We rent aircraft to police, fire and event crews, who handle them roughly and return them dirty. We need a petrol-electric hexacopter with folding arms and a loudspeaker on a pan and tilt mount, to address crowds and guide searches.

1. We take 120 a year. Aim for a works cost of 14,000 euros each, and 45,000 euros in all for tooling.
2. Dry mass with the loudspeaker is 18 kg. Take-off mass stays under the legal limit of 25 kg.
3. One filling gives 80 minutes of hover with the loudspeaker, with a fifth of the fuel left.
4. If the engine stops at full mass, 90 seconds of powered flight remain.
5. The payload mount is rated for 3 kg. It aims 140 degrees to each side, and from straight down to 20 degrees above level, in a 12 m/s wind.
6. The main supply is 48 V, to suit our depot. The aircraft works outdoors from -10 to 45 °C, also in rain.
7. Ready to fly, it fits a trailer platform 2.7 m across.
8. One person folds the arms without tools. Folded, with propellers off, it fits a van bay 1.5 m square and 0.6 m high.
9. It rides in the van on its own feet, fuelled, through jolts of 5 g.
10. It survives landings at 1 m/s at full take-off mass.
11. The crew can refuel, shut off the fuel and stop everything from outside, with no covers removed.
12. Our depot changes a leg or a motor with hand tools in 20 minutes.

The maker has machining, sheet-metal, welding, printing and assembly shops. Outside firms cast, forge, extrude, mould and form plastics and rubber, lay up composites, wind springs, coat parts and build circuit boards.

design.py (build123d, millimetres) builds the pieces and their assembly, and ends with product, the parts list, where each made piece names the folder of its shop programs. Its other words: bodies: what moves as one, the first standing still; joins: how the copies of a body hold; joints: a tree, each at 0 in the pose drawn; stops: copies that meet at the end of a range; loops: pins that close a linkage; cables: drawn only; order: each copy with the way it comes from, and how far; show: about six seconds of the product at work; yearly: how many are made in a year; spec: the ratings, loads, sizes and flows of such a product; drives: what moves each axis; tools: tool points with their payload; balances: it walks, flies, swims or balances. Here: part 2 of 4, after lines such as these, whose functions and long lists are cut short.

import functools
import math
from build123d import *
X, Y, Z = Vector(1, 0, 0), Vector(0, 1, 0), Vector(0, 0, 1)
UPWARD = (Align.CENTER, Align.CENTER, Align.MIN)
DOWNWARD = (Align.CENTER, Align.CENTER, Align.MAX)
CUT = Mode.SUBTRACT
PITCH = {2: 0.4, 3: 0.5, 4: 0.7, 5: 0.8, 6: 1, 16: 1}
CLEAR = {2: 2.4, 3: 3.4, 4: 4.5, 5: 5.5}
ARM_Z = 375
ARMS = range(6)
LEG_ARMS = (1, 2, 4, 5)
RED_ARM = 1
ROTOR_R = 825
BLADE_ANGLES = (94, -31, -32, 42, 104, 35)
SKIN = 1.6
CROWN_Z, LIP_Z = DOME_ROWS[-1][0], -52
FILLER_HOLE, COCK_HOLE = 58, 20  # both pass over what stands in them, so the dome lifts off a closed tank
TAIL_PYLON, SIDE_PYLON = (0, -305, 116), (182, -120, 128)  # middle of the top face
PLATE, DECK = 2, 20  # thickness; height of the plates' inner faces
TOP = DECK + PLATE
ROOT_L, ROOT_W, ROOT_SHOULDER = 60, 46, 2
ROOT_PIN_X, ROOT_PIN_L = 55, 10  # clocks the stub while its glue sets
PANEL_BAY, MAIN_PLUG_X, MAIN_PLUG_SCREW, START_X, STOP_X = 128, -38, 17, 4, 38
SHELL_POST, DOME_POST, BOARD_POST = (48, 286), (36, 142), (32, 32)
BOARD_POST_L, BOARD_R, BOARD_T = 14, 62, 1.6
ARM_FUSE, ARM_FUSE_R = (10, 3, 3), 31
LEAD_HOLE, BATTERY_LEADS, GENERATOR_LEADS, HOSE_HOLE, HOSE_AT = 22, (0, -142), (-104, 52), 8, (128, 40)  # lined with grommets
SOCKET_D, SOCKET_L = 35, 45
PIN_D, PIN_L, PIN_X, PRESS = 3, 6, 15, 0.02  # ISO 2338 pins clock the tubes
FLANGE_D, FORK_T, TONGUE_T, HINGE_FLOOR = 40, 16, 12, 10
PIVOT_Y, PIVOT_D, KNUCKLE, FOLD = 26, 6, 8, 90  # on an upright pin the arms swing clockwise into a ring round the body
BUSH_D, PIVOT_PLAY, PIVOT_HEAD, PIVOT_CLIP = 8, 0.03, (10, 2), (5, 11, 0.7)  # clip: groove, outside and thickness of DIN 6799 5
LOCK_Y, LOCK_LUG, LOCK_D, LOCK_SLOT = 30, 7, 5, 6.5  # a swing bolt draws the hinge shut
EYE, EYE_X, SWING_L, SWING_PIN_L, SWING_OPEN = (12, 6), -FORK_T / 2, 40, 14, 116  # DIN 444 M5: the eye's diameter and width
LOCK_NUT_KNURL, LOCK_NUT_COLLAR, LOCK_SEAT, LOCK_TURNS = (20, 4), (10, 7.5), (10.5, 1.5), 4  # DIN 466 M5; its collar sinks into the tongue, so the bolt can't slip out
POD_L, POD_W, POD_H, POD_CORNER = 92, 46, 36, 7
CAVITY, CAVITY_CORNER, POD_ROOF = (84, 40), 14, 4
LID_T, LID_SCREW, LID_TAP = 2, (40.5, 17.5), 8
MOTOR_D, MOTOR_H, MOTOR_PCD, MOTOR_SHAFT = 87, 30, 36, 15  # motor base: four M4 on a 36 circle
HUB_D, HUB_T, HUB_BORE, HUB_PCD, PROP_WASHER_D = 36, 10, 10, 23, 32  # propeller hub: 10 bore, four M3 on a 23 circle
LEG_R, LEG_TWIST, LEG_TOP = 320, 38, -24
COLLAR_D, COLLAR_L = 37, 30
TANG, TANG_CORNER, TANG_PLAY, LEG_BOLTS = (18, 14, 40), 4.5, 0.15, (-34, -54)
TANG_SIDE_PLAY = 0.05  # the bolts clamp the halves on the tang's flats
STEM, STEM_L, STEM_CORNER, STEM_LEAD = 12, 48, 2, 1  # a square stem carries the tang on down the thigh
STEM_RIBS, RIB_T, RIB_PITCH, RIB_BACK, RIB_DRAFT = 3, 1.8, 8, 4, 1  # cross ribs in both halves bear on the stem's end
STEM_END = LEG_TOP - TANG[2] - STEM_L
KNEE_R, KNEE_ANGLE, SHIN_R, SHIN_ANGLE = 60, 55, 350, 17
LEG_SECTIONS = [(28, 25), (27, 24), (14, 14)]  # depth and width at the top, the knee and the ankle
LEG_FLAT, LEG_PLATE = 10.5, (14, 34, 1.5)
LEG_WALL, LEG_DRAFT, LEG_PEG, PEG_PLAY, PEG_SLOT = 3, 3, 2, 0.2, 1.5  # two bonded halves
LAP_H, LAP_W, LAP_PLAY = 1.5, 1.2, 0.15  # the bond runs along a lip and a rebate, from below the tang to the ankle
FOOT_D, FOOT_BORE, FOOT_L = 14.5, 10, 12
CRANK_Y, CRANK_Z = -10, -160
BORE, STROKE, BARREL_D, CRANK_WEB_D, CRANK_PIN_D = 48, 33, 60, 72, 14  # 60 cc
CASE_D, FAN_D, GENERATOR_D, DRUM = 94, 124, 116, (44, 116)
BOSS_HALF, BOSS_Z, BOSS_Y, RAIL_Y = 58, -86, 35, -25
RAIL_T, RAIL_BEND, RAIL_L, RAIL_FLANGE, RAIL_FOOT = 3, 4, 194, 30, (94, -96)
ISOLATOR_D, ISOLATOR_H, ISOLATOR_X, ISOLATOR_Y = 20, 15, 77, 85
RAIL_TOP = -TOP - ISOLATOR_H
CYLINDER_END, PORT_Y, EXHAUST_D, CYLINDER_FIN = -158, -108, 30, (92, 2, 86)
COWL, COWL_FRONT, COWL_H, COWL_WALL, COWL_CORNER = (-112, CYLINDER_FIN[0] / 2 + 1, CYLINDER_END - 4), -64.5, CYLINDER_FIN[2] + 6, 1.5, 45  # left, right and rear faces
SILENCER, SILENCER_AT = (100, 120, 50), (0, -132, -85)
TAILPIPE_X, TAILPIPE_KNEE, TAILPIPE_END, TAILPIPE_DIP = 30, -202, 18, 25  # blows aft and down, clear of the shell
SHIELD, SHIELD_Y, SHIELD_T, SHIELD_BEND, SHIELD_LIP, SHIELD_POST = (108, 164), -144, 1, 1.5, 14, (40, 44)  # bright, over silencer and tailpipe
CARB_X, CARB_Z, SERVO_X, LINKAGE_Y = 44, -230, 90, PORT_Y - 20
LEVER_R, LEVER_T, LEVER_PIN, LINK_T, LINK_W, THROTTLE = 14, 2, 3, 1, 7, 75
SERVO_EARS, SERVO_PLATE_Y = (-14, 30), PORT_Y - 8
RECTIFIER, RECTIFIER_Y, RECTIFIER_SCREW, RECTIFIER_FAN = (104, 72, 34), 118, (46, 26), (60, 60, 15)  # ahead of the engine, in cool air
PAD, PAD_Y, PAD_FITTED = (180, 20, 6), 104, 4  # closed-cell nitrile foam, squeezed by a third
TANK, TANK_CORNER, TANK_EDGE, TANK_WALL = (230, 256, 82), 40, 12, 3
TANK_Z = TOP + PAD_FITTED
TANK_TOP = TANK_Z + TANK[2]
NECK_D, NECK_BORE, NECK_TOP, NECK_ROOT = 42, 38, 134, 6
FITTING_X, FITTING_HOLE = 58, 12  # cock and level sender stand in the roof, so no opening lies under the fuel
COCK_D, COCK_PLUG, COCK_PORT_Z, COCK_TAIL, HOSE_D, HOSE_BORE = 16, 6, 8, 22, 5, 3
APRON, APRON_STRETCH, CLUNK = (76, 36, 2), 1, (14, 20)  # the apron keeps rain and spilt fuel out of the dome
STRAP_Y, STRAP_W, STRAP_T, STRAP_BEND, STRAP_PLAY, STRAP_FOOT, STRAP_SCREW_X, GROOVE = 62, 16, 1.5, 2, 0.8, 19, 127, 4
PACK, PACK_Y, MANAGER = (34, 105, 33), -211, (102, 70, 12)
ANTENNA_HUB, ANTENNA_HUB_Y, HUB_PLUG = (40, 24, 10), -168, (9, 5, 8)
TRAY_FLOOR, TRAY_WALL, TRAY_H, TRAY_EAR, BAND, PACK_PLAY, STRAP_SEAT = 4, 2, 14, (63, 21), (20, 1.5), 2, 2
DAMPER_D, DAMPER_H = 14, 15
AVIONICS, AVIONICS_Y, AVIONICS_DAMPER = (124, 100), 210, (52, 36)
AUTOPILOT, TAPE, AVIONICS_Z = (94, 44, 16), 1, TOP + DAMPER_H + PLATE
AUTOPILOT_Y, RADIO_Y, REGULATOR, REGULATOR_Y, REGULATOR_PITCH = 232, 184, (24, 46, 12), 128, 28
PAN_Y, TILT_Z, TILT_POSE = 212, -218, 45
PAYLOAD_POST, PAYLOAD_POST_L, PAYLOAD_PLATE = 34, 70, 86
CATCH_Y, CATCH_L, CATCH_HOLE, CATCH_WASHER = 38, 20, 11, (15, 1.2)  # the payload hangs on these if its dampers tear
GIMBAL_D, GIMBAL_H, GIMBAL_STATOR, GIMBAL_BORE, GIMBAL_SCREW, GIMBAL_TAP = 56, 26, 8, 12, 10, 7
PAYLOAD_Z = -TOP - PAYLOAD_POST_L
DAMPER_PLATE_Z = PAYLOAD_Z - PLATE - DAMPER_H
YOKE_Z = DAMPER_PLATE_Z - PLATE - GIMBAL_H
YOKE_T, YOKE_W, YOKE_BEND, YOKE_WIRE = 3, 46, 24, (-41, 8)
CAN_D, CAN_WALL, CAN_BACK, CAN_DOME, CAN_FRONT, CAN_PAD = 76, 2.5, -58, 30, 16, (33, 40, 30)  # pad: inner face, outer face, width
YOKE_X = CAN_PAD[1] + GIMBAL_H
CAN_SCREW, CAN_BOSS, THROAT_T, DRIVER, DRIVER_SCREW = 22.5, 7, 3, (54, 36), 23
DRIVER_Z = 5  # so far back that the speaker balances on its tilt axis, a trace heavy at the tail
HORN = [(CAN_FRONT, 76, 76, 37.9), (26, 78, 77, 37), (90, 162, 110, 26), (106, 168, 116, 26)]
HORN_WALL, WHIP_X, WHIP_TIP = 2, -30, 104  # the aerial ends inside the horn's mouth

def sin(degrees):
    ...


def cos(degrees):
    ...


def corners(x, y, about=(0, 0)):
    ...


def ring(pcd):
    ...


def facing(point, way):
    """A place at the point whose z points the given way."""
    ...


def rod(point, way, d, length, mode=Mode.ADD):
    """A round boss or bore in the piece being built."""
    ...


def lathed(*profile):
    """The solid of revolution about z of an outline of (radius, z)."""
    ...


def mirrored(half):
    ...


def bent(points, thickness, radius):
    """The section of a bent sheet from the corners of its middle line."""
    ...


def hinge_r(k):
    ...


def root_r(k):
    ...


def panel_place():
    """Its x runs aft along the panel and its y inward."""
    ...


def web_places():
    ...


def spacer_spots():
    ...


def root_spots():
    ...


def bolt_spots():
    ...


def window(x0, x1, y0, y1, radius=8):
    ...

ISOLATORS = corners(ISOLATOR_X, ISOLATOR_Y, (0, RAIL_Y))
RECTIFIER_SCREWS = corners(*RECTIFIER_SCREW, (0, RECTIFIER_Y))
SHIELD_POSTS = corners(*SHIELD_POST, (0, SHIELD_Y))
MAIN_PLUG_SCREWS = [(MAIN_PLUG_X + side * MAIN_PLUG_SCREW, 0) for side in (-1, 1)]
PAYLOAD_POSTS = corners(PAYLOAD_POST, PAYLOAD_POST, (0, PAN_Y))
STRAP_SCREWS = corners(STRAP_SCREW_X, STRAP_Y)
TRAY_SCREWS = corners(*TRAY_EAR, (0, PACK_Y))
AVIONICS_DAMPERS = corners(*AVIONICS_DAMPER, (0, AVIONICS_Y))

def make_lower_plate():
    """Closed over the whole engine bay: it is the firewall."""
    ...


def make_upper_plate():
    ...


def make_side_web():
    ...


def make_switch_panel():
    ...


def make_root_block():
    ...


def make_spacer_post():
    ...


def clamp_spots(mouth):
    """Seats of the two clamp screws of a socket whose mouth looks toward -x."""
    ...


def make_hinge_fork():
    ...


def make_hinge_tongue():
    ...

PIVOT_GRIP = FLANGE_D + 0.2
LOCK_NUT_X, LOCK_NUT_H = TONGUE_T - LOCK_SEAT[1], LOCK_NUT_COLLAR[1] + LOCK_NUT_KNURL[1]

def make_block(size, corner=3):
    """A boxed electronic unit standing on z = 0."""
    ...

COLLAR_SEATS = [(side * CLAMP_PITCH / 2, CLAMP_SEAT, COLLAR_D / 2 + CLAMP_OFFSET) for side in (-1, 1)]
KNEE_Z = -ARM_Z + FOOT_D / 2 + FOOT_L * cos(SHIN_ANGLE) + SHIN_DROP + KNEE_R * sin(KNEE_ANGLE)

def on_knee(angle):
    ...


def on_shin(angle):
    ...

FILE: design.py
def leg_rows(wall):
    """Straight down, out at the knee, and back toward the ground in one long arc. The hollow begins under the tang."""
    top, knee, ankle = LEG_SECTIONS
    start, end = (LEG_TOP - TANG[2] - wall, SHIN_ANGLE + 0.5) if wall else (LEG_TOP, SHIN_ANGLE)
    between = lambda a, b, t: [u + (v - u) * t for u, v in zip(a, b)]
    thigh = [start + (KNEE_Z - start) * k / 5 for k in range(5)]
    rows = [(Plane((0, 0, z), x_dir=Y, z_dir=-Z), between(top, knee, (z - LEG_TOP) / (KNEE_Z - LEG_TOP))) for z in thigh]
    rows += [(on_knee(KNEE_ANGLE * k / 3), knee) for k in range(3)]
    return rows + [(on_shin(KNEE_ANGLE + (end - KNEE_ANGLE) * k / 11), between(knee, ankle, k / 11)) for k in range(12)]


def leg_loft(wall):
    with BuildPart() as part:
        for plane, (depth, width) in leg_rows(wall):
            with BuildSketch(plane):
                Ellipse(depth / 2 - wall, width / 2 - wall, rotation=90)
        loft()
    return part.part


@functools.cache
def leg_outside():
    """With the foot's spigot, flats for the plates, and a top that slopes for draft."""
    ankle, wide = on_shin(SHIN_ANGLE), LEG_SECTIONS[0][1]
    with BuildPart() as part:
        add(leg_loft(0))
        add(Solid.make_cone(FOOT_BORE / 2, FOOT_BORE / 2 - 0.1, FOOT_L, ankle))
        with BuildSketch(Plane.YZ):
            drop = LEG_TOP - 0.1 - LEG_FLAT * sin(LEG_DRAFT)
            Polygon((0, LEG_TOP - 0.1), (LEG_FLAT, drop), (LEG_FLAT, LEG_TOP - TANG[2]), (wide, LEG_TOP - TANG[2] - 4), (wide, 0), (0, 0), align=None)
            mirror(about=Plane.YZ)
        extrude(amount=wide, both=True, mode=CUT)
    return part.part


def leg_ribs():
    """Notched for the stem. Ribs and notches are drafted both ways from the seam."""
    (depth, width), half = LEG_SECTIONS[0], STEM / 2 + TANG_PLAY
    with BuildPart() as part:
        with BuildSketch(Plane.XZ):
            with Locations([(0, STEM_END + RIB_BACK + k * RIB_PITCH) for k in range(STEM_RIBS)]):
                Rectangle(depth, RIB_T)
        extrude(amount=width / 2, both=True, taper=-RIB_DRAFT)
        with BuildSketch(Plane.XY.offset(STEM_END)) as notch:
            mouth = half + (half - STEM_CORNER) * sin(RIB_DRAFT)
            Trapezoid(2 * mouth, half, 90 - RIB_DRAFT, align=(Align.CENTER, Align.MIN))
            fillet(notch.vertices().group_by(Axis.Y)[-1], STEM_CORNER)
            mirror(about=Plane.XZ)
        extrude(amount=STEM_L, mode=CUT)
    return part.part


@functools.cache
def leg_inside():
    """The hollow between the ribs, the tang's pocket and the bolt holes."""
    with BuildPart() as part:
        add(leg_loft(LEG_WALL))
        add(leg_ribs(), mode=CUT)
        with BuildSketch(Plane.XY.offset(LEG_TOP)):
            RectangleRounded(TANG[0] + 2 * TANG_PLAY, TANG[1] + 2 * TANG_SIDE_PLAY, TANG_CORNER)
        extrude(amount=-TANG[2] - 2 * LEG_WALL)
        for z in LEG_BOLTS:
            rod((0, -LEG_FLAT, z), Y, CLEAR[4], 2 * LEG_FLAT)
    return part.part


def peg_solids(play):
    """One beside the tang and one in the foot's spigot; the second one's hole is a slot."""
    upper, lower = Vector(TANG[0] / 2 + 2.5, 0, sum(LEG_BOLTS) / 2), on_shin(SHIN_ANGLE).offset(FOOT_L / 2).origin
    d = LEG_PEG + play
    with BuildPart() as part:
        with BuildSketch(Plane(upper, x_dir=lower - upper, z_dir=-Y)):
            Circle(d / 2)
            with Locations(((lower - upper).length, 0)):
                SlotOverall(d + PEG_SLOT, d) if play else Circle(d / 2)
        extrude(amount=LEG_PEG + 2 * play, taper=2)
    return part.solids()


def lap_solids(play):
    """The lips along the inner side of both seams or, with play, their rebates."""
    rows = leg_rows(LEG_WALL)[1:-1]
    outer, inner = LEG_WALL / 2 + LAP_PLAY - play, LEG_WALL / 2 + LAP_PLAY + LAP_W + 8 * play
    with BuildPart() as part:
        for side in (-1, 1):
            with BuildSketch(Plane.XZ):
                with BuildLine():
                    points = [[Plane.XZ.to_local_coords(plane.origin + plane.y_dir * side * (depth / 2 - inward)) for plane, (depth, _) in rows] for inward in (outer, inner)]
                    if play:
                        points = [[row[0] + (row[0] - row[1]).normalized(), *row[1:-1], row[-1] + (row[-1] - row[-2]).normalized()] for row in points]
                    for row in points:
                        Spline(*row)
                    for end in (0, -1):
                        Line(points[0][end], points[1][end])
                make_face()
            extrude(amount=LAP_H + play, dir=-Y)
    return part.solids()


def seam_solids(pegged):
    return [*peg_solids(0), *lap_solids(0)] if pegged else [*peg_solids(PEG_PLAY), *lap_solids(LAP_PLAY)]


def make_leg_half(pegged):
    with BuildPart() as part:
        add(leg_outside())
        add(leg_inside(), mode=CUT)
        split(bisect_by=Plane.XZ, keep=Keep.BOTTOM if pegged else Keep.TOP)
        add(seam_solids(pegged), mode=Mode.ADD if pegged else CUT)
    return part.part


def make_pegged_leg_half():
    return make_leg_half(True)


def make_holed_leg_half():
    return make_leg_half(False)


def make_leg_plate():
    with BuildPart() as part:
        with BuildSketch():
            RectangleRounded(*LEG_PLATE[:2], 3)
            with GridLocations(0, LEG_BOLTS[0] - LEG_BOLTS[1], 1, 2):
                Circle(CLEAR[4] / 2, mode=CUT)
        extrude(amount=LEG_PLATE[2])
    return part.part


def foot_body():
    with BuildPart() as part:
        Cylinder(FOOT_D / 2, FOOT_L + FOOT_D / 2, align=UPWARD)
        fillet(part.edges().sort_by(Axis.Z)[-1], FOOT_D / 2 - 0.01)
    return part.part


def make_foot():
    with BuildPart() as part:
        add(foot_body())
        rod((0, 0, 0), Z, FOOT_BORE, FOOT_L, CUT)
    return part.part


# ---------------------------------------------------------------- generator set

def crank_at(x):
    return (x, CRANK_Y, CRANK_Z)


def on_fan_housing(x, angle):
    """A point on its skin, at an angle upward from straight ahead."""
    return (x, CRANK_Y + FAN_D / 2 * cos(angle), CRANK_Z + FAN_D / 2 * sin(angle))


BOSSES = [(side, RAIL_Y + way * BOSS_Y) for side in (-1, 1) for way in (-1, 1)]
SERVO_SCREWS = [(SERVO_X, CARB_Z + z) for z in SERVO_EARS]


def make_drum(side, d, finned):
    """The housing of the generator or of the fan, which draws through the slotted end and blows out aft."""
    near, far = DRUM
    with BuildPart() as part:
        add(lathed((7.55, 30), (25, 30), (25, near), (d / 2, near), (d / 2, far - 3), (d / 2 - 3, far), (0, far), (0, far - 3), (d / 2 - 3, far - 3),
                   (d / 2 - 3, near + 3), *[(41, near + 3), (41, near + 47), (7.55, near + 47)] * finned, (7.55, near + 3)))
        with BuildSketch(Plane.XY.offset(far)):
            with PolarLocations(33, 12):
                SlotOverall(30, 8)
        extrude(amount=-3, mode=CUT)
        if finned:
            with Locations((0, 0, near + 4)), PolarLocations(d / 2 + 2, 30, start_angle=6):
                Box(6, 3, far - near - 8, align=UPWARD)
    return facing(crank_at(0), side * X) * part.part


def make_engine():
    """Crankcase, cylinder, fan housing, generator housing and manifold: the set's fixed part."""
    with BuildPart() as part:
        rod(crank_at(-36), X, CASE_D, 72)
        rod(crank_at(0), -Y, BARREL_D, CRANK_Y - CYLINDER_END)
        rod((0, CYLINDER_END, CRANK_Z), -Y, 16, 10)
        rod((0, CYLINDER_END, CRANK_Z), -Y, 10, 30)
        rod((0, PORT_Y, CRANK_Z), Z, EXHAUST_D, SILENCER_AT[2] - SILENCER[2] / 2 - CRANK_Z)
        for way in (-1, 1):
            y = RAIL_Y + way * BOSS_Y
            rod((-BOSS_HALF, y, BOSS_Z), X, 16, 2 * BOSS_HALF)
            with Locations((0, y, BOSS_Z)):
                Box(40, 8, BOSS_Z - CRANK_Z - 16, align=DOWNWARD)
        with Locations((CARB_X + 26, PORT_Y + 6, CARB_Z - 12)):
            Box(16, 24, CRANK_Z - CARB_Z + 24, align=UPWARD)
        rod((0, PORT_Y + 6, CRANK_Z), X, 22, CARB_X + 26)
        with Locations((SERVO_X - 1, SERVO_PLATE_Y + 2, CARB_Z + 8)):
            Box(26, 4, 52)
        with Locations((SERVO_X, SERVO_PLATE_Y, CARB_Z + 8)):
            Box(16.6, 10, 33, mode=CUT)
        for side, y in BOSSES:
            rod((side * BOSS_HALF, y, BOSS_Z), -side * X, 5, 12, CUT)
        for x, z in SERVO_SCREWS:
            rod((x, SERVO_PLATE_Y, z), Y, 3, 4, CUT)
        with Locations([(0, y, CRANK_Z) for y in range(CYLINDER_END + 1, -68, 8)]):
            Box(*CYLINDER_FIN)
        rod(crank_at(-29), X, CASE_D - 8, 58, CUT)
        rod(crank_at(-36), X, 15.1, 72, CUT)
        rod(crank_at(0), -Y, BORE, CRANK_Y - CYLINDER_END - 12, CUT)
        add([make_drum(-1, FAN_D, False), make_drum(1, GENERATOR_D - 10, True)])
        extrude(fan_outlet(), FAN_D / 2 + 1, dir=-Y, mode=CUT)
    return part.part


def fan_outlet():
    left, right, half = COWL[0] + COWL_WALL, -DRUM[0] - 2 - COWL_WALL, COWL_H / 2 - COWL_WALL
    return Plane.XZ.offset(-CRANK_Y) * window(left, right, CRANK_Z - half, CRANK_Z + half, 1)


def cowl_body(wall):
    left, right, rear = COWL
    inner, mouth = -DRUM[0] - 2 - wall, right + wall
    with BuildPart() as part:
        with BuildSketch(Plane.XY.offset(CRANK_Z)) as plan_view:
            Polygon((mouth, rear + wall), (mouth, COWL_FRONT - wall), (inner, COWL_FRONT - wall), (inner, CRANK_Y), (left + wall, CRANK_Y), (left + wall, rear + wall), align=None)
            fillet(plan_view.vertices().group_by(Axis.X)[0].sort_by(Axis.Y)[0], COWL_CORNER - wall)
        extrude(amount=COWL_H / 2 - wall, both=True)
    return part.part


def make_engine_cowl():
    """Leads all the fan's air through the cylinder's fins, 0.047 m3/s at 24 m/s, and lets it out on the right."""
    with BuildPart() as part:
        add(cowl_body(0))
        add(cowl_body(COWL_WALL), mode=CUT)
        rod(crank_at(-DRUM[1]), X, FAN_D, DRUM[1] - DRUM[0], CUT)
        rod((0, COWL_FRONT + 1, CRANK_Z), -Y, BARREL_D, 3 * COWL_WALL, CUT)
        rod((0, CYLINDER_END, CRANK_Z), -Y, 16, 10, CUT)
        rod((0, PORT_Y, CRANK_Z), Z, EXHAUST_D, COWL_H, CUT)
    return part.part


def make_crankshaft():
    """With crank webs, magnet rotor and cooling fan; along z."""
    near, far = DRUM
    with BuildPart() as part:
        for side in (-1, 1):
            rod((0, 0, 6 * side), side * Z, 15, far - 12)
            rod((0, 0, 6 * side), side * Z, CRANK_WEB_D, 12)
        rod((STROKE / 2, 0, -6), Z, CRANK_PIN_D, 12)
        add(lathed((42, near + 6), (48, near + 6), (48, near + 56), (7, near + 56), (7, near + 51), (42, near + 51)))
        rod((0, 0, -near - 3.1), -Z, 24, 8)
        rod((0, 0, near + 47.1), Z, 24, 6)
        rod((0, 0, -near - 8), -Z, FAN_D - 14, 14)
        with Locations((0, 0, -near - 22)), PolarLocations(FAN_D / 2 - 23, 10):
            Box(30, 2, 45, align=DOWNWARD)
    return part.part


def tailpipe(d):
    _, y, z = SILENCER_AT
    with BuildPart() as part:
        with BuildLine(Plane.YZ.offset(TAILPIPE_X)):
            FilletPolyline((y, z), (TAILPIPE_KNEE, z), (TAILPIPE_KNEE - TAILPIPE_END * cos(TAILPIPE_DIP), z - TAILPIPE_END * sin(TAILPIPE_DIP)), radius=40)
        with BuildSketch(Plane((TAILPIPE_X, y, z), z_dir=-Y)):
            Circle(d / 2)
        sweep()
    return part.part


def make_silencer():
    with BuildPart() as part:
        with Locations(SILENCER_AT):
            Box(*SILENCER)
        fillet(part.edges(), 12)
        add(tailpipe(30))
        with Locations(SILENCER_AT):
            Box(*(size - 14 for size in SILENCER), mode=CUT)
        add(tailpipe(22), mode=CUT)
    return part.part


def make_carburettor():
    with BuildPart() as part:
        with Locations((CARB_X, PORT_Y, CARB_Z)):
            Box(36, 36, 32)
        fillet(part.edges().filter_by(Axis.X), 4)
        rod((CARB_X, PORT_Y, CARB_Z), -X, 24, 28)
        rod((CARB_X, PORT_Y, CARB_Z), Y, HOSE_D, 26)
        rod((CARB_X, LINKAGE_Y, CARB_Z), Y, 5.1, 30, CUT)
    return part.part


def make_air_filter():
    with BuildPart() as part:
        Cylinder(23, 48, align=UPWARD)
        fillet(part.edges().filter_by(GeomType.CIRCLE), 5)
        rod((0, 0, 0), Z, 24, 40, CUT)
    return part.part


def make_plug_cap():
    with BuildPart() as part:
        Cylinder(12, 30, align=UPWARD)
        fillet(part.edges().sort_by(Axis.Z)[-1], 6)
        rod((0, 0, 18), -Y, 18, 34)
        rod((0, 0, 0), Z, 10, 20, CUT)
    return part.part


def make_lever(shaft, length):
    """A crank on a shaft along -z, with a grooved pin for the link and its DIN 6799 clip."""
    with BuildPart() as part:
        with BuildSketch():
            with Locations((0, LEVER_R / 2)):
                SlotCenterToCenter(LEVER_R, 8, rotation=90)
        extrude(amount=LEVER_T)
        rod((0, 0, 0), -Z, shaft, length)
        rod((0, LEVER_R, LEVER_T), Z, LEVER_PIN, LINK_T + 0.3)
        rod((0, LEVER_R, LEVER_T), Z, 2.3, LINK_T + 2)
        rod((0, LEVER_R, LEVER_T + LINK_T + 0.95), Z, LEVER_PIN, 1.05)
    return part.part


def make_servo():
    """Its shaft looks along +z from the origin."""
    ears = LINKAGE_Y - SERVO_PLATE_Y
    with BuildPart() as part:
        with Locations((0, 8, -2)):
            Box(16, 32, 32, align=DOWNWARD)
        with Locations((0, 8, ears)):
            Box(16, 52, 4, align=UPWARD)
        rod((0, 0, 0), -Z, 5.1, 8, CUT)
        for z in SERVO_EARS:
            rod((0, z, ears), Z, CLEAR[3], 4, CUT)
    return part.part


def make_throttle_link():
    with BuildPart() as part:
        with BuildSketch():
            SlotCenterToCenter(SERVO_X - CARB_X, LINK_W)
            with GridLocations(SERVO_X - CARB_X, 0, 2, 1):
                Circle(LEVER_PIN / 2 + 0.1, mode=CUT)
        extrude(amount=LINK_T)
    return part.part


RAIL_STRAIGHT = RAIL_TOP - RAIL_T - RAIL_BEND


def rail_web():
    """The web's outline below the bend, as (along the rail, height)."""
    foot, low = RAIL_FOOT
    with BuildSketch() as web:
        Polygon(*mirrored([(foot / 2, low), (RAIL_L / 2, RAIL_STRAIGHT - 12), (RAIL_L / 2, RAIL_STRAIGHT)]), align=None)
        fillet(web.vertices().filter_by_position(Axis.Y, low - 1, RAIL_STRAIGHT - 1), 8)
        with Locations((0, (low + RAIL_STRAIGHT) / 2 - 2)):
            SlotOverall(48, 26, mode=CUT)
        with Locations((-BOSS_Y, BOSS_Z), (BOSS_Y, BOSS_Z)):
            Circle(CLEAR[5] / 2, mode=CUT)
    return web.sketch


def make_cradle_rail():
    middle = RAIL_TOP - RAIL_T / 2
    with BuildPart() as part:
        extrude(Plane.XZ * bent([(RAIL_T / 2, RAIL_STRAIGHT - 1), (RAIL_T / 2, middle), (RAIL_FLANGE, middle)], RAIL_T, RAIL_BEND), RAIL_L / 2, both=True)
        extrude(Plane.YZ * rail_web(), RAIL_T, dir=X)
        with Locations([(ISOLATOR_X - BOSS_HALF, side * ISOLATOR_Y, RAIL_TOP) for side in (-1, 1)]):
            Hole(CLEAR[5] / 2, RAIL_T)
    return part.part


def make_heat_shield():
    """A shallow channel; it hangs upside down from the airframe, which the isolators keep quiet."""
    (width, length), middle = SHIELD, SHIELD_T / 2
    with BuildPart() as part:
        extrude(Plane.XZ * bent(mirrored([(width / 2 - middle, SHIELD_LIP), (width / 2 - middle, middle)]), SHIELD_T, SHIELD_BEND), length / 2, both=True)
        with Locations(corners(*SHIELD_POST)):
            Hole(CLEAR[4] / 2)
    return part.part


def make_bobbin(d, high, thread, stud):
    """A rubber mount below z = 0, with a stud above and a tapped hole below."""
    with BuildPart() as part:
        add(lathed((0, 0), (d / 2, 0), (d / 2, -2), (0.42 * d, -high / 2), (d / 2, 2 - high), (d / 2, -high), (0, -high)))
        rod((0, 0, 0), Z, thread, stud)
        rod((0, 0, -high), Z, thread, 7, CUT)
    return part.part


def make_rectifier():
    """Hangs below z = 0. Its fan blows up into the fins, and the air leaves at both ends."""
    under = -RECTIFIER[2]
    with BuildPart() as part:
        Box(*RECTIFIER, align=DOWNWARD)
        with Locations((0, 0, under)):
            Box(*RECTIFIER_FAN, align=DOWNWARD)
        fillet(part.edges().filter_by(Axis.Z), 4)
        with Locations((0, 0, under)):
            with GridLocations(7, 0, 11, 1):
                Box(4.5, RECTIFIER[1], 12, align=UPWARD, mode=CUT)
        with BuildSketch(Plane.XY.offset(under)):
            Circle(RECTIFIER_FAN[0] / 2 - 2)
            Circle(12, mode=CUT)
            with PolarLocations(0, 4, start_angle=45, angular_range=180):
                Rectangle(RECTIFIER_FAN[0], 2, mode=CUT)
        extrude(amount=-RECTIFIER_FAN[2], mode=CUT)
        for x, y in corners(*RECTIFIER_SCREW):
            rod((x, y, 0), -Z, 4, 10, CUT)
    return part.part


def make_main_socket():
    """XT90 panel socket; its flange lies on z = 0."""
    with BuildPart() as part:
        with BuildSketch():
            SlotOverall(44, 16)
        extrude(amount=9)
        Box(22, 12, 36, align=DOWNWARD)
        with Locations((0, 0, 9)):
            Box(19, 9, 8, align=DOWNWARD, mode=CUT)
        for side in (-1, 1):
            rod((side * MAIN_PLUG_SCREW, 0, 0), Z, 4, 9, CUT)
    return part.part


def make_main_plug():
    with BuildPart() as part:
        with Locations((0, 0, 1)):
            Box(19, 9, 8, align=UPWARD)
        with Locations((0, 0, 9)):
            Box(23, 12, 26, align=UPWARD)
        fillet(part.edges().group_by(Axis.Z)[-1], 3)
    return part.part


# ---------------------------------------------------------------- tank, battery and avionics

STRAP_TOP, STRAP_SIDE = TANK_TOP - GROOVE, TANK[0] / 2 + STRAP_PLAY
CLUNK_Z = TANK_Z + TANK_WALL + CLUNK[0] / 2


def tank_body(wall):
    width, length, high = (size - 2 * wall for size in TANK)
    with BuildPart() as part:
        with BuildSketch(Plane.XY.offset(TANK_Z + wall)):
            RectangleRounded(width, length, TANK_CORNER - wall)
        extrude(amount=high)
        fillet(part.faces().filter_by(Axis.Z).edges(), TANK_EDGE - wall)
        half, floor = STRAP_W / 2 + 1 + wall / 4, STRAP_TOP - wall
        with BuildSketch(Plane.YZ):
            with Locations((-STRAP_Y, 0), (STRAP_Y, 0)):
                Polygon((-half, floor), (half, floor), (half + 4 * GROOVE, floor + 2 * GROOVE), (-half - 4 * GROOVE, floor + 2 * GROOVE), align=None)
        extrude(amount=TANK[0], both=True, mode=CUT)
        rod((0, 0, STRAP_TOP - wall), Z, NECK_D - 2 * wall, NECK_TOP - STRAP_TOP + 2 * wall)
        fillet([e for e in part.edges().filter_by(GeomType.CIRCLE) if abs(e.arc_center.X) + abs(e.arc_center.Y) < 0.1 and e.arc_center.Z < NECK_TOP], NECK_ROOT + wall)
    return part.part


def make_tank():
    with BuildPart() as part:
        add(tank_body(0))
        add(tank_body(TANK_WALL), mode=CUT)
        rod((0, 0, NECK_TOP), -Z, NECK_BORE, NECK_TOP - STRAP_TOP, CUT)
        for side in (-1, 1):
            rod((side * FITTING_X, 0, TANK_TOP), -Z, FITTING_HOLE, 2 * TANK_WALL, CUT)
    return part.part


def make_tank_cap():
    with BuildPart() as part:
        with BuildSketch(Plane.XY.offset(6)):
            Circle(26)
            with PolarLocations(28, 12):
                Circle(3.5, mode=CUT)
        extrude(amount=-6)
        rod((0, 0, 0), -Z, NECK_BORE, 18)
        rod((0, 0, 6), Z, 10, 3)
        Hole(0.75)
    return part.part


def make_tank_grommet():
    """Its flange lies on z = 0. A fitting's stem squeezes its wall by a sixth."""
    r, bore = FITTING_HOLE / 2, 3.6
    return lathed((bore, 2), (r + 2, 2), (r + 2, 0), (r, 0), (r, -TANK_WALL), (r + 1, -TANK_WALL), (r, -TANK_WALL - 2), (bore, -TANK_WALL - 2))


FITTING_STEM = [(3.5, -8), (4.4, -TANK_WALL - 2), (4, -TANK_WALL - 2), (4, 2)]  # a barb behind the grommet holds it in
COCK_H, COCK_END = CROWN_Z - TANK_TOP, -15


def make_fuel_cock():
    """Its tails are drawn with the hose's wall on them"""
    r = HOSE_D / 2
    with BuildPart() as part:
        add(lathed((0, COCK_END), (r, COCK_END), (r, -8), *FITTING_STEM, (COCK_D / 2, 2), (COCK_D / 2, COCK_H), (0, COCK_H)))
        rod((0, 0, COCK_PORT_Z), X, HOSE_D, COCK_TAIL)
        rod((0, 0, COCK_H), -Z, COCK_PLUG + 0.04, COCK_H - 3, CUT)
        rod((0, 0, COCK_H - 4), -Z, COCK_PLUG + 2.04, 2, CUT)
        rod((0, 0, COCK_END), Z, HOSE_BORE, COCK_H, CUT)
        rod((0, 0, COCK_PORT_Z), X, HOSE_BORE, COCK_TAIL, CUT)
    return part.part


def make_cock_plug():
    """Open while its wing lies along the outlet."""
    with BuildPart() as part:
        rod((0, 0, 3), Z, COCK_PLUG, COCK_H)
        rod((0, 0, COCK_H - 4.02), -Z, COCK_PLUG + 2, 1.96)
        with BuildSketch(Plane.XY.offset(COCK_H + 1)):
            SlotOverall(COCK_HOLE - 2, COCK_PLUG + 1)
        extrude(amount=10)
        rod((0, 0, 3), Z, HOSE_BORE, COCK_PORT_Z + HOSE_BORE / 2 - 2.5, CUT)
        rod((0, 0, COCK_PORT_Z), X, HOSE_BORE, COCK_PLUG, CUT)
    return part.part


def make_level_sender():
    tip = TANK_WALL + 3 - TANK[2]
    return lathed((0, tip), (3.5, tip), *FITTING_STEM, (10, 2), (10, 11), (9, 12), (0, 12))


def make_hose_clamp():
    with BuildPart() as part:
        with BuildSketch():
            Circle(HOSE_D / 2 + 0.8)
            with Locations((0, HOSE_D / 2 + 1.5)):
                Rectangle(3, 3)
            Circle(HOSE_D / 2, mode=CUT)
        extrude(amount=4)
    return part.part


def make_fuel_clunk():
    """A weighted pick-up that follows the fuel as the aircraft leans."""
    r, half = CLUNK[0] / 2, CLUNK[1] / 2
    return lathed((0, -half), (r - 1, -half), (r, 1 - half), (r, half - 1), (r - 1, half), (2.2, half), (2.2, half + 5), (1.5, half + 5), (1.5, 0), (0, 0))


def make_filler_apron():
    with BuildPart() as part:
        with BuildSketch():
            Circle(APRON[0] / 2)
            with Locations((FITTING_X / 2, 0)):
                SlotCenterToCenter(FITTING_X, APRON[1])
            Circle((NECK_D - APRON_STRETCH) / 2, mode=CUT)
            with Locations((FITTING_X, 0)):
                Circle((COCK_D - APRON_STRETCH) / 2, mode=CUT)
        extrude(amount=APRON[2])
    return part.part


def make_tank_pad():
    with BuildPart() as part:
        with BuildSketch():
            RectangleRounded(*PAD[:2], 4)
        extrude(amount=PAD[2])
    return part.part


def make_tank_strap():
    side, low, high = STRAP_SIDE + STRAP_T / 2, TOP + STRAP_T / 2, STRAP_TOP + STRAP_T / 2
    with BuildPart() as part:
        extrude(Plane.XZ * bent(mirrored([(STRAP_SIDE + STRAP_FOOT, low), (side, low), (side, high)]), STRAP_T, STRAP_BEND), STRAP_W / 2, both=True)
        with GridLocations(2 * STRAP_SCREW_X, 0, 2, 1):
            Hole(CLEAR[4] / 2, CROWN_Z)
    return part.part

PACKS_W = 3 * PACK[0]


def make_battery_tray():
    """Longer at the back by the foam pad that takes up the packs' tolerance."""
    inside = (PACKS_W + PACK_PLAY, PACK[1] + PAD_FITTED)
    with BuildPart() as part:
        with BuildSketch(Pos(0, -PAD_FITTED / 2)):
            RectangleRounded(*(size + 2 * TRAY_WALL for size in inside), 3)
        extrude(amount=TRAY_H)
        with BuildSketch():
            with GridLocations(0, 2 * TRAY_EAR[1], 1, 2):
                SlotCenterToCenter(2 * TRAY_EAR[0], 12)
        extrude(amount=3)
        with Locations((0, -PAD_FITTED / 2, TRAY_FLOOR)):
            Box(*inside, TRAY_H, align=UPWARD, mode=CUT)
        with GridLocations(PACK[0], 58, 3, 2):
            Box(PACK[0] - 10, 26, 2 * TRAY_H, mode=CUT)
        Box(2 * TRAY_EAR[0], BAND[0] + 1, BAND[1] + 0.3, align=UPWARD, mode=CUT)
        with GridLocations(PACKS_W + 10, 0, 2, 1):
            Box(10, BAND[0] + 1, TRAY_H, align=UPWARD, mode=CUT)
        with Locations(corners(*TRAY_EAR)):
            Hole(CLEAR[4] / 2)
    return part.part


def make_pack_pad():
    with BuildPart() as part:
        with BuildSketch():
            RectangleRounded(PACKS_W - 4, TRAY_H - TRAY_FLOOR, 2)
        extrude(amount=PAD[2])
    return part.part


def make_battery_manager():
    """Lies on the packs, with a seat for their strap."""
    with BuildPart() as part:
        add(make_block(MANAGER))
        with Locations((0, 0, MANAGER[2])):
            Box(MANAGER[0], BAND[0] + 0.4, STRAP_SEAT, align=DOWNWARD, mode=CUT)
    return part.part


def make_battery_strap():
    low, high = BAND[1] + 0.3, TRAY_FLOOR + PACK[2] + MANAGER[2] - STRAP_SEAT
    with BuildPart() as part:
        with BuildSketch(Plane.XZ):
            with Locations((0, (low + high) / 2)):
                RectangleRounded(PACKS_W + 2 * BAND[1], high - low + 2 * BAND[1], BAND[1])
                Rectangle(PACKS_W, high - low, mode=CUT)
        extrude(amount=BAND[0] / 2, both=True)
    return part.part


def make_avionics_tray():
    with BuildPart() as part:
        with BuildSketch():
            RectangleRounded(*AVIONICS, 10)
            with Locations(corners(*AVIONICS_DAMPER)):
                Circle(CLEAR[4] / 2, mode=CUT)
            with Locations([(x, y - AVIONICS_Y) for x in (-20, 20) for y in (RADIO_Y, AUTOPILOT_Y)]):
                RectangleRounded(28, 26, 5, mode=CUT)
        extrude(amount=PLATE)
    return part.part


def make_antenna_hub():
    """Hangs below z = 0, with a socket for the one lead that joins the dome to the aircraft."""
    with BuildPart() as part:
        Box(*ANTENNA_HUB, align=DOWNWARD)
        fillet(part.edges().filter_by(Axis.Z), 3)
        add(Pos(Z=-ANTENNA_HUB[2]) * make_hub_plug(), mode=CUT)
    return part.part


def make_hub_plug():
    with BuildPart() as part:
        Box(*HUB_PLUG)
        chamfer(part.edges().filter_by(Axis.Z).sort_by(Axis((0, 0, 0), X + Y))[-1], 1)
    return part.part


def make_autopilot_tape():
    with BuildPart() as part:
        Box(AUTOPILOT[0] - 4, AUTOPILOT[1] - 4, TAPE, align=UPWARD)
    return part.part


def make_autopilot():
    with BuildPart() as part:
        add(make_block(AUTOPILOT))
        add(make_block((38, 38, 31)))
    return part.part


# ---------------------------------------------------------------- payload

GIMBAL_SCREWS = corners(GIMBAL_SCREW, GIMBAL_SCREW)
CATCHES = [(0, side * CATCH_Y) for side in (-1, 1)]


def make_payload_plate():
    with BuildPart() as part:
        with BuildSketch():
            RectangleRounded(PAYLOAD_PLATE, PAYLOAD_PLATE, 9)
            Circle(GIMBAL_BORE, mode=CUT)
            with Locations(corners(PAYLOAD_POST, PAYLOAD_POST) + CATCHES):
                Circle(CLEAR[4] / 2, mode=CUT)
        extrude(amount=PLATE)
    return part.part


def make_damper_plate():
    with BuildPart() as part:
        with BuildSketch():
            RectangleRounded(PAYLOAD_PLATE, PAYLOAD_PLATE, 9)
            with PolarLocations(PAYLOAD_PLATE / 2, 2):
                SlotOverall(48, 24, rotation=90, mode=CUT)
            with Locations(CATCHES):
                Circle(CATCH_HOLE)
                Circle(CATCH_HOLE / 2, mode=CUT)
            Circle(GIMBAL_BORE / 2, mode=CUT)
            with Locations(corners(PAYLOAD_POST, PAYLOAD_POST)):
                Circle(CLEAR[4] / 2, mode=CUT)
            with Locations(GIMBAL_SCREWS):
                Circle(CLEAR[3] / 2, mode=CUT)
        extrude(amount=PLATE)
    return part.part


def make_gimbal_stator():
    """Its mounting face is z = 0; the rotor's is GIMBAL_H below."""
    r, shaft = GIMBAL_D / 2, GIMBAL_BORE / 2 + 2
    with BuildPart() as part:
        add(lathed((shaft + 0.05, 0), (r, 0), (r, -GIMBAL_STATOR), (r - 3.5, -GIMBAL_STATOR), (r - 3.5, GIMBAL_STATOR + 0.05 - GIMBAL_H),
                   (shaft + 0.05, GIMBAL_STATOR + 0.05 - GIMBAL_H)))
        with Locations(GIMBAL_SCREWS):
            Cylinder(1.5, GIMBAL_TAP, align=DOWNWARD, mode=CUT)
    return part.part


def make_gimbal_rotor():
    r, bore, floor = GIMBAL_D / 2, GIMBAL_BORE / 2, GIMBAL_STATOR - GIMBAL_H
    with BuildPart() as part:
        add(lathed((bore, -0.5), (bore + 2, -0.5), (bore + 2, floor), (r - 3, floor), (r - 3, -GIMBAL_STATOR - 0.5), (r, -GIMBAL_STATOR - 0.5),
                   (r, 2 - GIMBAL_H), (r - 2, -GIMBAL_H), (bore, -GIMBAL_H)))
        with Locations([(x, y, -GIMBAL_H) for x, y in GIMBAL_SCREWS]):
            Cylinder(1.5, GIMBAL_TAP, align=UPWARD, mode=CUT)
    return part.part


YOKE_DROP = YOKE_Z - TILT_Z


def yoke_end(length):
    """A leg of the yoke round a motor's axis at the origin, running length toward -x."""
    with BuildSketch() as leg:
        Circle(YOKE_W / 2)
        Rectangle(length, YOKE_W, align=(Align.MAX, Align.CENTER))
        Circle(GIMBAL_BORE / 2, mode=CUT)
        with Locations(GIMBAL_SCREWS):
            Circle(CLEAR[3] / 2, mode=CUT)
    return leg.sketch


def make_yoke():
    """One arm, from the pan motor's face at z = 0 to the tilt motor."""
    side, bend = -YOKE_X - YOKE_T / 2, YOKE_BEND + YOKE_T
    with BuildPart() as part:
        extrude(Plane.XZ * bent([(bend - YOKE_X, -YOKE_T / 2), (side, -YOKE_T / 2), (side, -bend - 1)], YOKE_T, YOKE_BEND), YOKE_W / 2, both=True)
        extrude(yoke_end(YOKE_X - bend), YOKE_T, dir=-Z)
        extrude(Plane((-YOKE_X, 0, -YOKE_DROP), x_dir=-Z, z_dir=-X) * yoke_end(YOKE_DROP - bend - 1), YOKE_T, dir=-X)
        rod((-YOKE_X, 0, YOKE_WIRE[0]), -X, YOKE_WIRE[1], YOKE_T, CUT)
    return part.part


def make_cable_bush(hole, grip):
    """Lines a hole in a plate whose face is z = 0."""
    r, tight = hole / 2, 0.2
    return lathed((r - 1, -grip), (r, -grip), (r + tight, 0.5 - grip), (r + tight, 0), (r + 1.5, 0), (r + 1.5, 1), (r - 1, 1))


def can_body(wall):
    with BuildPart() as part:
        rod((0, 0, CAN_BACK + wall), Z, CAN_D - 2 * wall, CAN_FRONT - CAN_BACK - wall)
        fillet(part.edges().sort_by(Axis.Z)[0], CAN_DOME - wall)
    return part.part


def make_speaker_housing():
    """The speaker looks along +z; the tilt axis is x."""
    inner, outer, wide = CAN_PAD
    with BuildPart() as part:
        add(can_body(0))
        add(can_body(CAN_WALL), mode=CUT)
        with BuildSketch(Plane.YZ.offset(-outer)):
            RectangleRounded(wide, wide, 4)
        extrude(amount=outer - inner)
        for x, y in corners(CAN_SCREW, CAN_SCREW):
            rod((x, y, CAN_FRONT), -Z, CAN_BOSS, 14)
            rod((x * 1.08, y * 1.08, CAN_FRONT), -Z, 6, 14)
            rod((x, y, CAN_FRONT), -Z, 2.3, 12, CUT)
        for y, z in GIMBAL_SCREWS:
            rod((-outer, y, z), X, CLEAR[3], outer - inner, CUT)
            rod((-inner, y, z), X, 6.2, CAN_D, CUT)  # seat for the head, and the driver's way through the far wall
        with BuildSketch(Plane.YZ.offset(-outer)):
            with Locations((0, -4)):
                SlotOverall(18, 9, rotation=90)
        extrude(amount=outer - inner, mode=CUT)
        rod((0, 0, CAN_BACK), Z, 8.1, CAN_WALL, CUT)
    return part.part


def horn_body(wall):
    with BuildPart() as part:
        for z, width, high, corner in HORN:
            with BuildSketch(Plane.XY.offset(z)):
                RectangleRounded(width - 2.4 * wall, high - 2.4 * wall, corner - 1.2 * wall)
        loft(ruled=True)
        if wall:
            split(bisect_by=Plane.XY.offset(CAN_FRONT + THROAT_T))
    return part.part


def make_horn():
    """Re-entrant: the sound runs up the middle tube, back through the cup and out along the flare."""
    throat = CAN_FRONT + THROAT_T
    with BuildPart() as part:
        add(horn_body(0))
        add(horn_body(HORN_WALL), mode=CUT)
        add(lathed((0, throat), (10, throat), (12, 66), (0, 66)))
        add(lathed((17, 38), (18.5, 38), (18.5, 70), (12, 82), (0, 86), (0, 84), (11, 80.5), (17, 69.5)))
        with Locations((0, 0, 38)), PolarLocations(14, 3, start_angle=90):
            Box(8, 1.5, 24, align=UPWARD)
        with BuildSketch(Plane.XY.offset(DRIVER_Z)):
            Circle(12)
            SlotCenterToCenter(2 * DRIVER_SCREW, 8, rotation=90)
        extrude(amount=CAN_FRONT - DRIVER_Z)
        add(lathed((0, DRIVER_Z), (8, DRIVER_Z), (8, CAN_FRONT), (10.5, 66), (0, 66)), mode=CUT)
        rod((WHIP_X, 0, throat), Z, 10, 12)
        rod((WHIP_X, 0, CAN_FRONT), Z, 6.1, 16, CUT)
        for x, y in [*corners(CAN_SCREW, CAN_SCREW), (0, DRIVER_SCREW), (0, -DRIVER_SCREW)]:
            rod((x, y, DRIVER_Z), Z, CLEAR[3], throat - DRIVER_Z, CUT)
    return part.part


def make_speaker_driver():
    d, high = DRIVER
    with BuildPart() as part:
        Cylinder(d / 2, high, align=DOWNWARD)
        chamfer(part.edges().sort_by(Axis.Z)[0], 3)
        rod((0, 0, 0), -Z, 16, 12, CUT)
        for side in (-1, 1):
            rod((0, side * DRIVER_SCREW, 0), -Z, 3, 7, CUT)
    return part.part


def make_amplifier():
    return lathed((0, 0), (23, 0), (23, 12), (0, 12))


def make_speaker_vent():
    return lathed((0, -6), (4, -6), (4, 0), (8, 0), (8, 3), (6, 4), (0, 4))


def make_blanking_plug():
    return lathed((0, -6), (3, -6), (3.5, 0), (0, 0))


def make_whip_antenna():
    tip = WHIP_TIP - CAN_FRONT - THROAT_T - 12
    return lathed((0, -12), (3, -12), (3, 0), (4.5, 0), (4.5, tip - 2), (2.5, tip), (0, tip))


# ---------------------------------------------------------------- standard parts

BUTTON_HEAD = {3: (5.7, 1.65, 2), 4: (7.6, 2.2, 2.5), 5: (9.5, 2.75, 3)}  # ISO 7380: diameter, height, key
CAP_HEAD = {3: (5.5, 3, 2.5), 4: (7, 4, 3)}  # ISO 4762
LOCK_NUT = {4: (7, 3.2, 5), 5: (8, 4.7, 6.2)}  # ISO 10511: across flats, hexagon, height


@functools.cache
def make_screw(d, length, cap=False):
    head, high, key = (CAP_HEAD if cap else BUTTON_HEAD)[d]
    crown = [(head / 2, high)] if cap else [(head / 2, 0.15 * high), (0.45 * head, 0.4 * high), (0.21 * head, high)]
    with BuildPart() as part:
        add(lathed((0, -length), (d / 2, -length), (d / 2, 0), (head / 2, 0), *crown, (0, high)))
        with BuildSketch(Plane.XY.offset(high)):
            RegularPolygon(key / 2, 6, major_radius=False)
        extrude(amount=-0.55 * high, mode=CUT)
    return part.part


def make_tapping_screw():
    return lathed((0, -13), (0.3, -13), (1.45, -10.7), (1.45, 0), (2.75, 0), (2.75, 1.4), (1.8, 2.4), (0, 2.4))


@functools.cache
def make_nut(d):
    flats, hexagon, high = LOCK_NUT[d]
    with BuildPart() as part:
        with BuildSketch():
            RegularPolygon(flats / 2, 6, major_radius=False)
        extrude(amount=hexagon)
        Cylinder(0.46 * flats, high, align=UPWARD)
        Hole(d / 2)
    return part.part


def make_washer(bore, d, thick):
    return lathed((bore / 2, 0), (d / 2, 0), (d / 2, thick), (bore / 2, thick))


def make_pin(d, length):
    end = d / 10
    return lathed((0, 0), (d / 2 - end, 0), (d / 2, end), (d / 2, length - end), (d / 2 - end, length), (0, length))


def make_clip(groove, d, thick):
    with BuildPart() as part:
        with BuildSketch():
            Circle(d / 2)
            Circle(groove / 2, mode=CUT)
            Rectangle(d / 2, 0.83 * groove, align=(Align.MIN, Align.CENTER), mode=CUT)
        extrude(amount=thick)
    return part.part


# ---------------------------------------------------------------- places

BODY = Pos(Z=ARM_Z)
ARM = [BODY * Rot(Z=60 * k) for k in ARMS]
FORK = [ARM[k] * Pos(hinge_r(k)) for k in ARMS]
TONGUE = [at * Rot(Z=180) for at in FORK]
POD = [at * Pos(ROTOR_R) for at in ARM]
ROTOR = [POD[k] * Pos(Z=POD_H / 2) * Rot(Z=BLADE_ANGLES[k] - 60 * k) for k in ARMS]
COLLAR = {k: ARM[k] * Pos(LEG_R) for k in LEG_ARMS}
LEG = {k: COLLAR[k] * Rot(Z=-LEG_TWIST if k % 3 == 1 else LEG_TWIST) for k in LEG_ARMS}
SOCKETS = [[(FORK[k], -HINGE_FLOOR), (TONGUE[k], -HINGE_FLOOR), (POD[k], -POD_L / 2)] for k in ARMS]
RAILS = [BODY * Pos(side * BOSS_HALF, RAIL_Y) * Rot(Z=90 - 90 * side) for side in (-1, 1)]
LEVERS = [BODY * Pos(x, LINKAGE_Y, CARB_Z) * Rot(X=90) for x in (CARB_X, SERVO_X)]
PAN = BODY * Pos(0, PAN_Y, YOKE_Z + GIMBAL_H)
TILT = BODY * Pos(-YOKE_X, PAN_Y, TILT_Z) * Rot(Y=-90)
SPEAKER = BODY * Pos(0, PAN_Y, TILT_Z) * Rot(X=-90 - TILT_POSE)
TILT_ROTOR = SPEAKER * Pos(-YOKE_X) * Rot(Y=-90)
PANEL = BODY * panel_place() * Rot(X=90) * Pos(Z=PLATE / 2)
BUTTONS = [PANEL * Pos(x) for x in (START_X, STOP_X)]
FITTINGS = [BODY * Pos(side * FITTING_X, 0, TANK_TOP) for side in (1, -1)]
SHIELD_Z, MANAGER_Z, HUB_Z = -TOP - BOARD_POST_L, TOP + TRAY_FLOOR + PACK[2], CROWN_Z - SKIN
PYLON_TOPS = [TAIL_PYLON, SIDE_PYLON, (-SIDE_PYLON[0], *SIDE_PYLON[1:])]


def above(spots, z, at=BODY):
    """Upright places at the spots."""
    return [at * Pos(x, y, z) for x, y in spots]


def below(spots, z, at=BODY):
    """Places at the spots, upside down."""
    return [at * Pos(x, y, z) * Rot(X=180) for x, y in spots]


PLACES = {
    "Spacer post": above(spacer_spots(), -DECK),
    "Spacer screw, thread lock": below(spacer_spots(), -TOP) + above(spacer_spots(), TOP),
    "Side web": [BODY * at * Rot(X=90) * Pos(Z=-PLATE / 2) for at in web_places()],
    "Root block": [ARM[k] * Pos(root_r(k)) for k in ARMS],
    "Root screw, thread lock": below(root_spots(), -TOP) + above(root_spots(), TOP),
    "Cross bolt": above(bolt_spots(), TOP),
    "Cross bolt nut": below(bolt_spots(), -TOP),
    "Board post": above(corners(*BOARD_POST), -DECK),
    "Board screw, thread lock": below(corners(*BOARD_POST), -TOP) + above(corners(*BOARD_POST), BOARD_POST_L + BOARD_T - DECK),
    "Arm fuse": [ARM[k] * Pos(ARM_FUSE_R, 0, BOARD_POST_L + BOARD_T - DECK) for k in ARMS],
    "Shell post": below(corners(*SHELL_POST), -TOP),
    "Dome post": above(corners(*DOME_POST), TOP),
    "Payload post": below(PAYLOAD_POSTS, -TOP),
    "Post screw, thread lock": above(corners(*SHELL_POST) + PAYLOAD_POSTS, -DECK) + below(corners(*DOME_POST), DECK),
    "Shell washer": below(corners(*SHELL_POST), LIP_Z) + above(corners(*DOME_POST), CROWN_Z),
    "Clamp screw, thread lock": [at * facing(spot, Y) for arm in SOCKETS for at, floor in arm for spot in clamp_spots(floor - SOCKET_L)],
    "Tube pin": [at * facing((floor - PIN_X, SOCKET_D / 2, 0), -Y) for arm in SOCKETS for at, floor in arm],
    "Root pin": [ARM[k] * facing((root_r(k) + ROOT_PIN_X, ROOT_W / 2, 0), -Y) for k in ARMS],
    "Hinge pin": [at * Pos(0, -PIVOT_Y, FLANGE_D / 2) for at in FORK],
    "Hinge clip": [at * Pos(0, -PIVOT_Y, FLANGE_D / 2 - PIVOT_GRIP - PIVOT_CLIP[2] - 0.02) * Rot(Z=90) for at in FORK],
    "Hinge bush": [at * facing((0, -PIVOT_Y, side * FLANGE_D / 2), side * Z) for at in FORK for side in (1, -1)],
    "Latch": [at * facing((-FORK_T, -PIVOT_Y, 0), -X) for at in FORK],
    "Swing bolt": [at * Pos(EYE_X, LOCK_Y) for at in FORK],
    "Swing pin": [at * Pos(EYE_X, LOCK_Y, -SWING_PIN_L / 2) for at in FORK],
    "Lock nut": [at * facing((LOCK_NUT_X, LOCK_Y, 0), X) for at in FORK],
    "Keeper nut": [at * facing((LOCK_NUT_X + LOCK_NUT_H + LOCK_TURNS * PITCH[LOCK_D], LOCK_Y, 0), X) for at in FORK],
    "Lid screw, thread lock": [place for at in POD for place in below(corners(*LID_SCREW), -POD_H / 2 - LID_T, at)],
    "Motor screw, thread lock": [place for at in POD for place in below(ring(MOTOR_PCD), POD_H / 2 - POD_ROOF, at)],
    "Propeller screw, thread lock": [place for at in ROTOR for place in above(ring(HUB_PCD), MOTOR_H + HUB_T + PLATE, at)],
    "Collar screw, thread lock": [at * facing(spot, Y) for at in COLLAR.values() for spot in COLLAR_SEATS],
    "Collar pin": [at * facing((0, COLLAR_D / 2, 0), -Y) for at in COLLAR.values()],
    "Leg plate": [at * Pos(0, side * LEG_FLAT, sum(LEG_BOLTS) / 2) * Rot(X=-90 * side) for at in LEG.values() for side in (-1, 1)],
    "Leg bolt": [at * facing((0, -LEG_FLAT - LEG_PLATE[2], z), -Y) for at in LEG.values() for z in LEG_BOLTS],
    "Leg nut": [at * facing((0, LEG_FLAT + LEG_PLATE[2], z), Y) for at in LEG.values() for z in LEG_BOLTS],
    "Engine isolator": above(ISOLATORS, -TOP),
    "Isolator nut": above(ISOLATORS, -DECK),
    "Isolator screw, thread lock": below(ISOLATORS, RAIL_TOP - RAIL_T),
    "Engine screw, thread lock": [BODY * facing((side * (BOSS_HALF + RAIL_T), y, BOSS_Z), side * X) for side, y in BOSSES],
    "Shield post": above(SHIELD_POSTS, SHIELD_Z),
    "Shield screw, thread lock": above(SHIELD_POSTS, -DECK) + below(SHIELD_POSTS, SHIELD_Z - SHIELD_T),
    "Servo screw, thread lock": [BODY * facing((x, SERVO_PLATE_Y - 4, z), -Y) for x, z in SERVO_SCREWS],
    "Link clip": [at * Pos(0, LEVER_R, LEVER_T + LINK_T + 0.32) for at in LEVERS],
    "Unit screw, thread lock": above(RECTIFIER_SCREWS, -DECK) + below(MAIN_PLUG_SCREWS, -PLATE, PANEL),
    "Button nut": [at * Pos(Z=-PLATE) * Rot(X=180) for at in BUTTONS],
    "Lead grommet": below([GENERATOR_LEADS], -TOP) + above([BATTERY_LEADS], TOP),
    "Hose grommet": below([HOSE_AT], -TOP) + above([HOSE_AT], TOP),
    "Hose clamp": [FITTINGS[0] * facing((COCK_TAIL - 1, 0, COCK_PORT_Z), -X), FITTINGS[0] * Pos(Z=COCK_END + 1), BODY * facing((CARB_X, PORT_Y + 25, CARB_Z), -Y)],
    "Tank pad": above([(0, -PAD_Y), (0, PAD_Y)], TOP),
    "Tank strap": above([(0, -STRAP_Y), (0, STRAP_Y)], 0),
    "Tray screw": above(TRAY_SCREWS, TOP + 3),
    "Strap screw": above(STRAP_SCREWS, TOP + STRAP_T),
    "Deck nut": below(TRAY_SCREWS + STRAP_SCREWS + AVIONICS_DAMPERS, DECK),
    "Buffer pack": above([(side * PACK[0], PACK_Y) for side in (-1, 0, 1)], TOP + TRAY_FLOOR),
    "Damper": below(AVIONICS_DAMPERS, TOP) + above(PAYLOAD_POSTS, PAYLOAD_Z - PLATE),
    "Damper screw, thread lock": above(AVIONICS_DAMPERS, TOP + DAMPER_H + PLATE) + below(PAYLOAD_POSTS, DAMPER_PLATE_Z - PLATE),
    "Catch post": above(CATCHES, PAYLOAD_Z - PLATE - CATCH_L, BODY * Pos(0, PAN_Y)),
    "Catch washer": below(CATCHES, PAYLOAD_Z - PLATE - CATCH_L, BODY * Pos(0, PAN_Y)),
    "Catch screw, thread lock": above(CATCHES, PAYLOAD_Z, BODY * Pos(0, PAN_Y)) + below(CATCHES, PAYLOAD_Z - PLATE - CATCH_L - CATCH_WASHER[1], BODY * Pos(0, PAN_Y)),
    "Regulator 5 V": above([(side * REGULATOR_PITCH, REGULATOR_Y) for side in (-1, 1)], -DECK),
    "Gimbal screw, thread lock": above(GIMBAL_SCREWS, PLATE, PAN) + below(GIMBAL_SCREWS, -GIMBAL_H - YOKE_T, PAN) + above(GIMBAL_SCREWS, YOKE_T, TILT),
    "Cable bush": [*below([(0, 0)], -GIMBAL_H - YOKE_T, PAN), TILT * Pos(Z=YOKE_T)],
    "Housing screw, thread lock": below(GIMBAL_SCREWS, CAN_PAD[0] - YOKE_X, TILT_ROTOR),
    "Blanking plug": [SPEAKER * facing((CAN_D / 2 - 0.5, y, z), X) for y, z in GIMBAL_SCREWS],
    "Horn screw": above(corners(CAN_SCREW, CAN_SCREW), CAN_FRONT + THROAT_T, SPEAKER),
    "Driver screw, thread lock": above([(0, -DRIVER_SCREW), (0, DRIVER_SCREW)], CAN_FRONT + THROAT_T, SPEAKER),
}
BLACK_ARMS = [k for k in ARMS if k != RED_ARM]
SIDE_ARMS = [k for k in ARMS if k not in LEG_ARMS]


def placed(piece, places):
    return [at * piece for at in (PLACES[places] if isinstance(places, str) else places)]


if __name__ == "__main__":
    fork, tongue = make_hinge_fork(), make_hinge_tongue()
    assembly = Compound(children=[
        BODY * Pos(Z=-TOP) * make_lower_plate(),  # Lower plate-1
        BODY * Pos(Z=DECK) * make_upper_plate(),  # Upper plate-1
        *placed(make_side_web(), "Side web"),  # Side web
        PANEL * Pos(Z=-PLATE) * make_switch_panel(),  # Switch panel-1
        *placed(make_spacer_post(), "Spacer post"),  # Spacer post
        *placed(make_screw(4, 10), "Spacer screw, thread lock"),  # Spacer screw, thread lock
        *placed(make_root_block(), "Root block"),  # Root block
        *placed(make_screw(4, 10), "Root screw, thread lock"),  # Root screw, thread lock
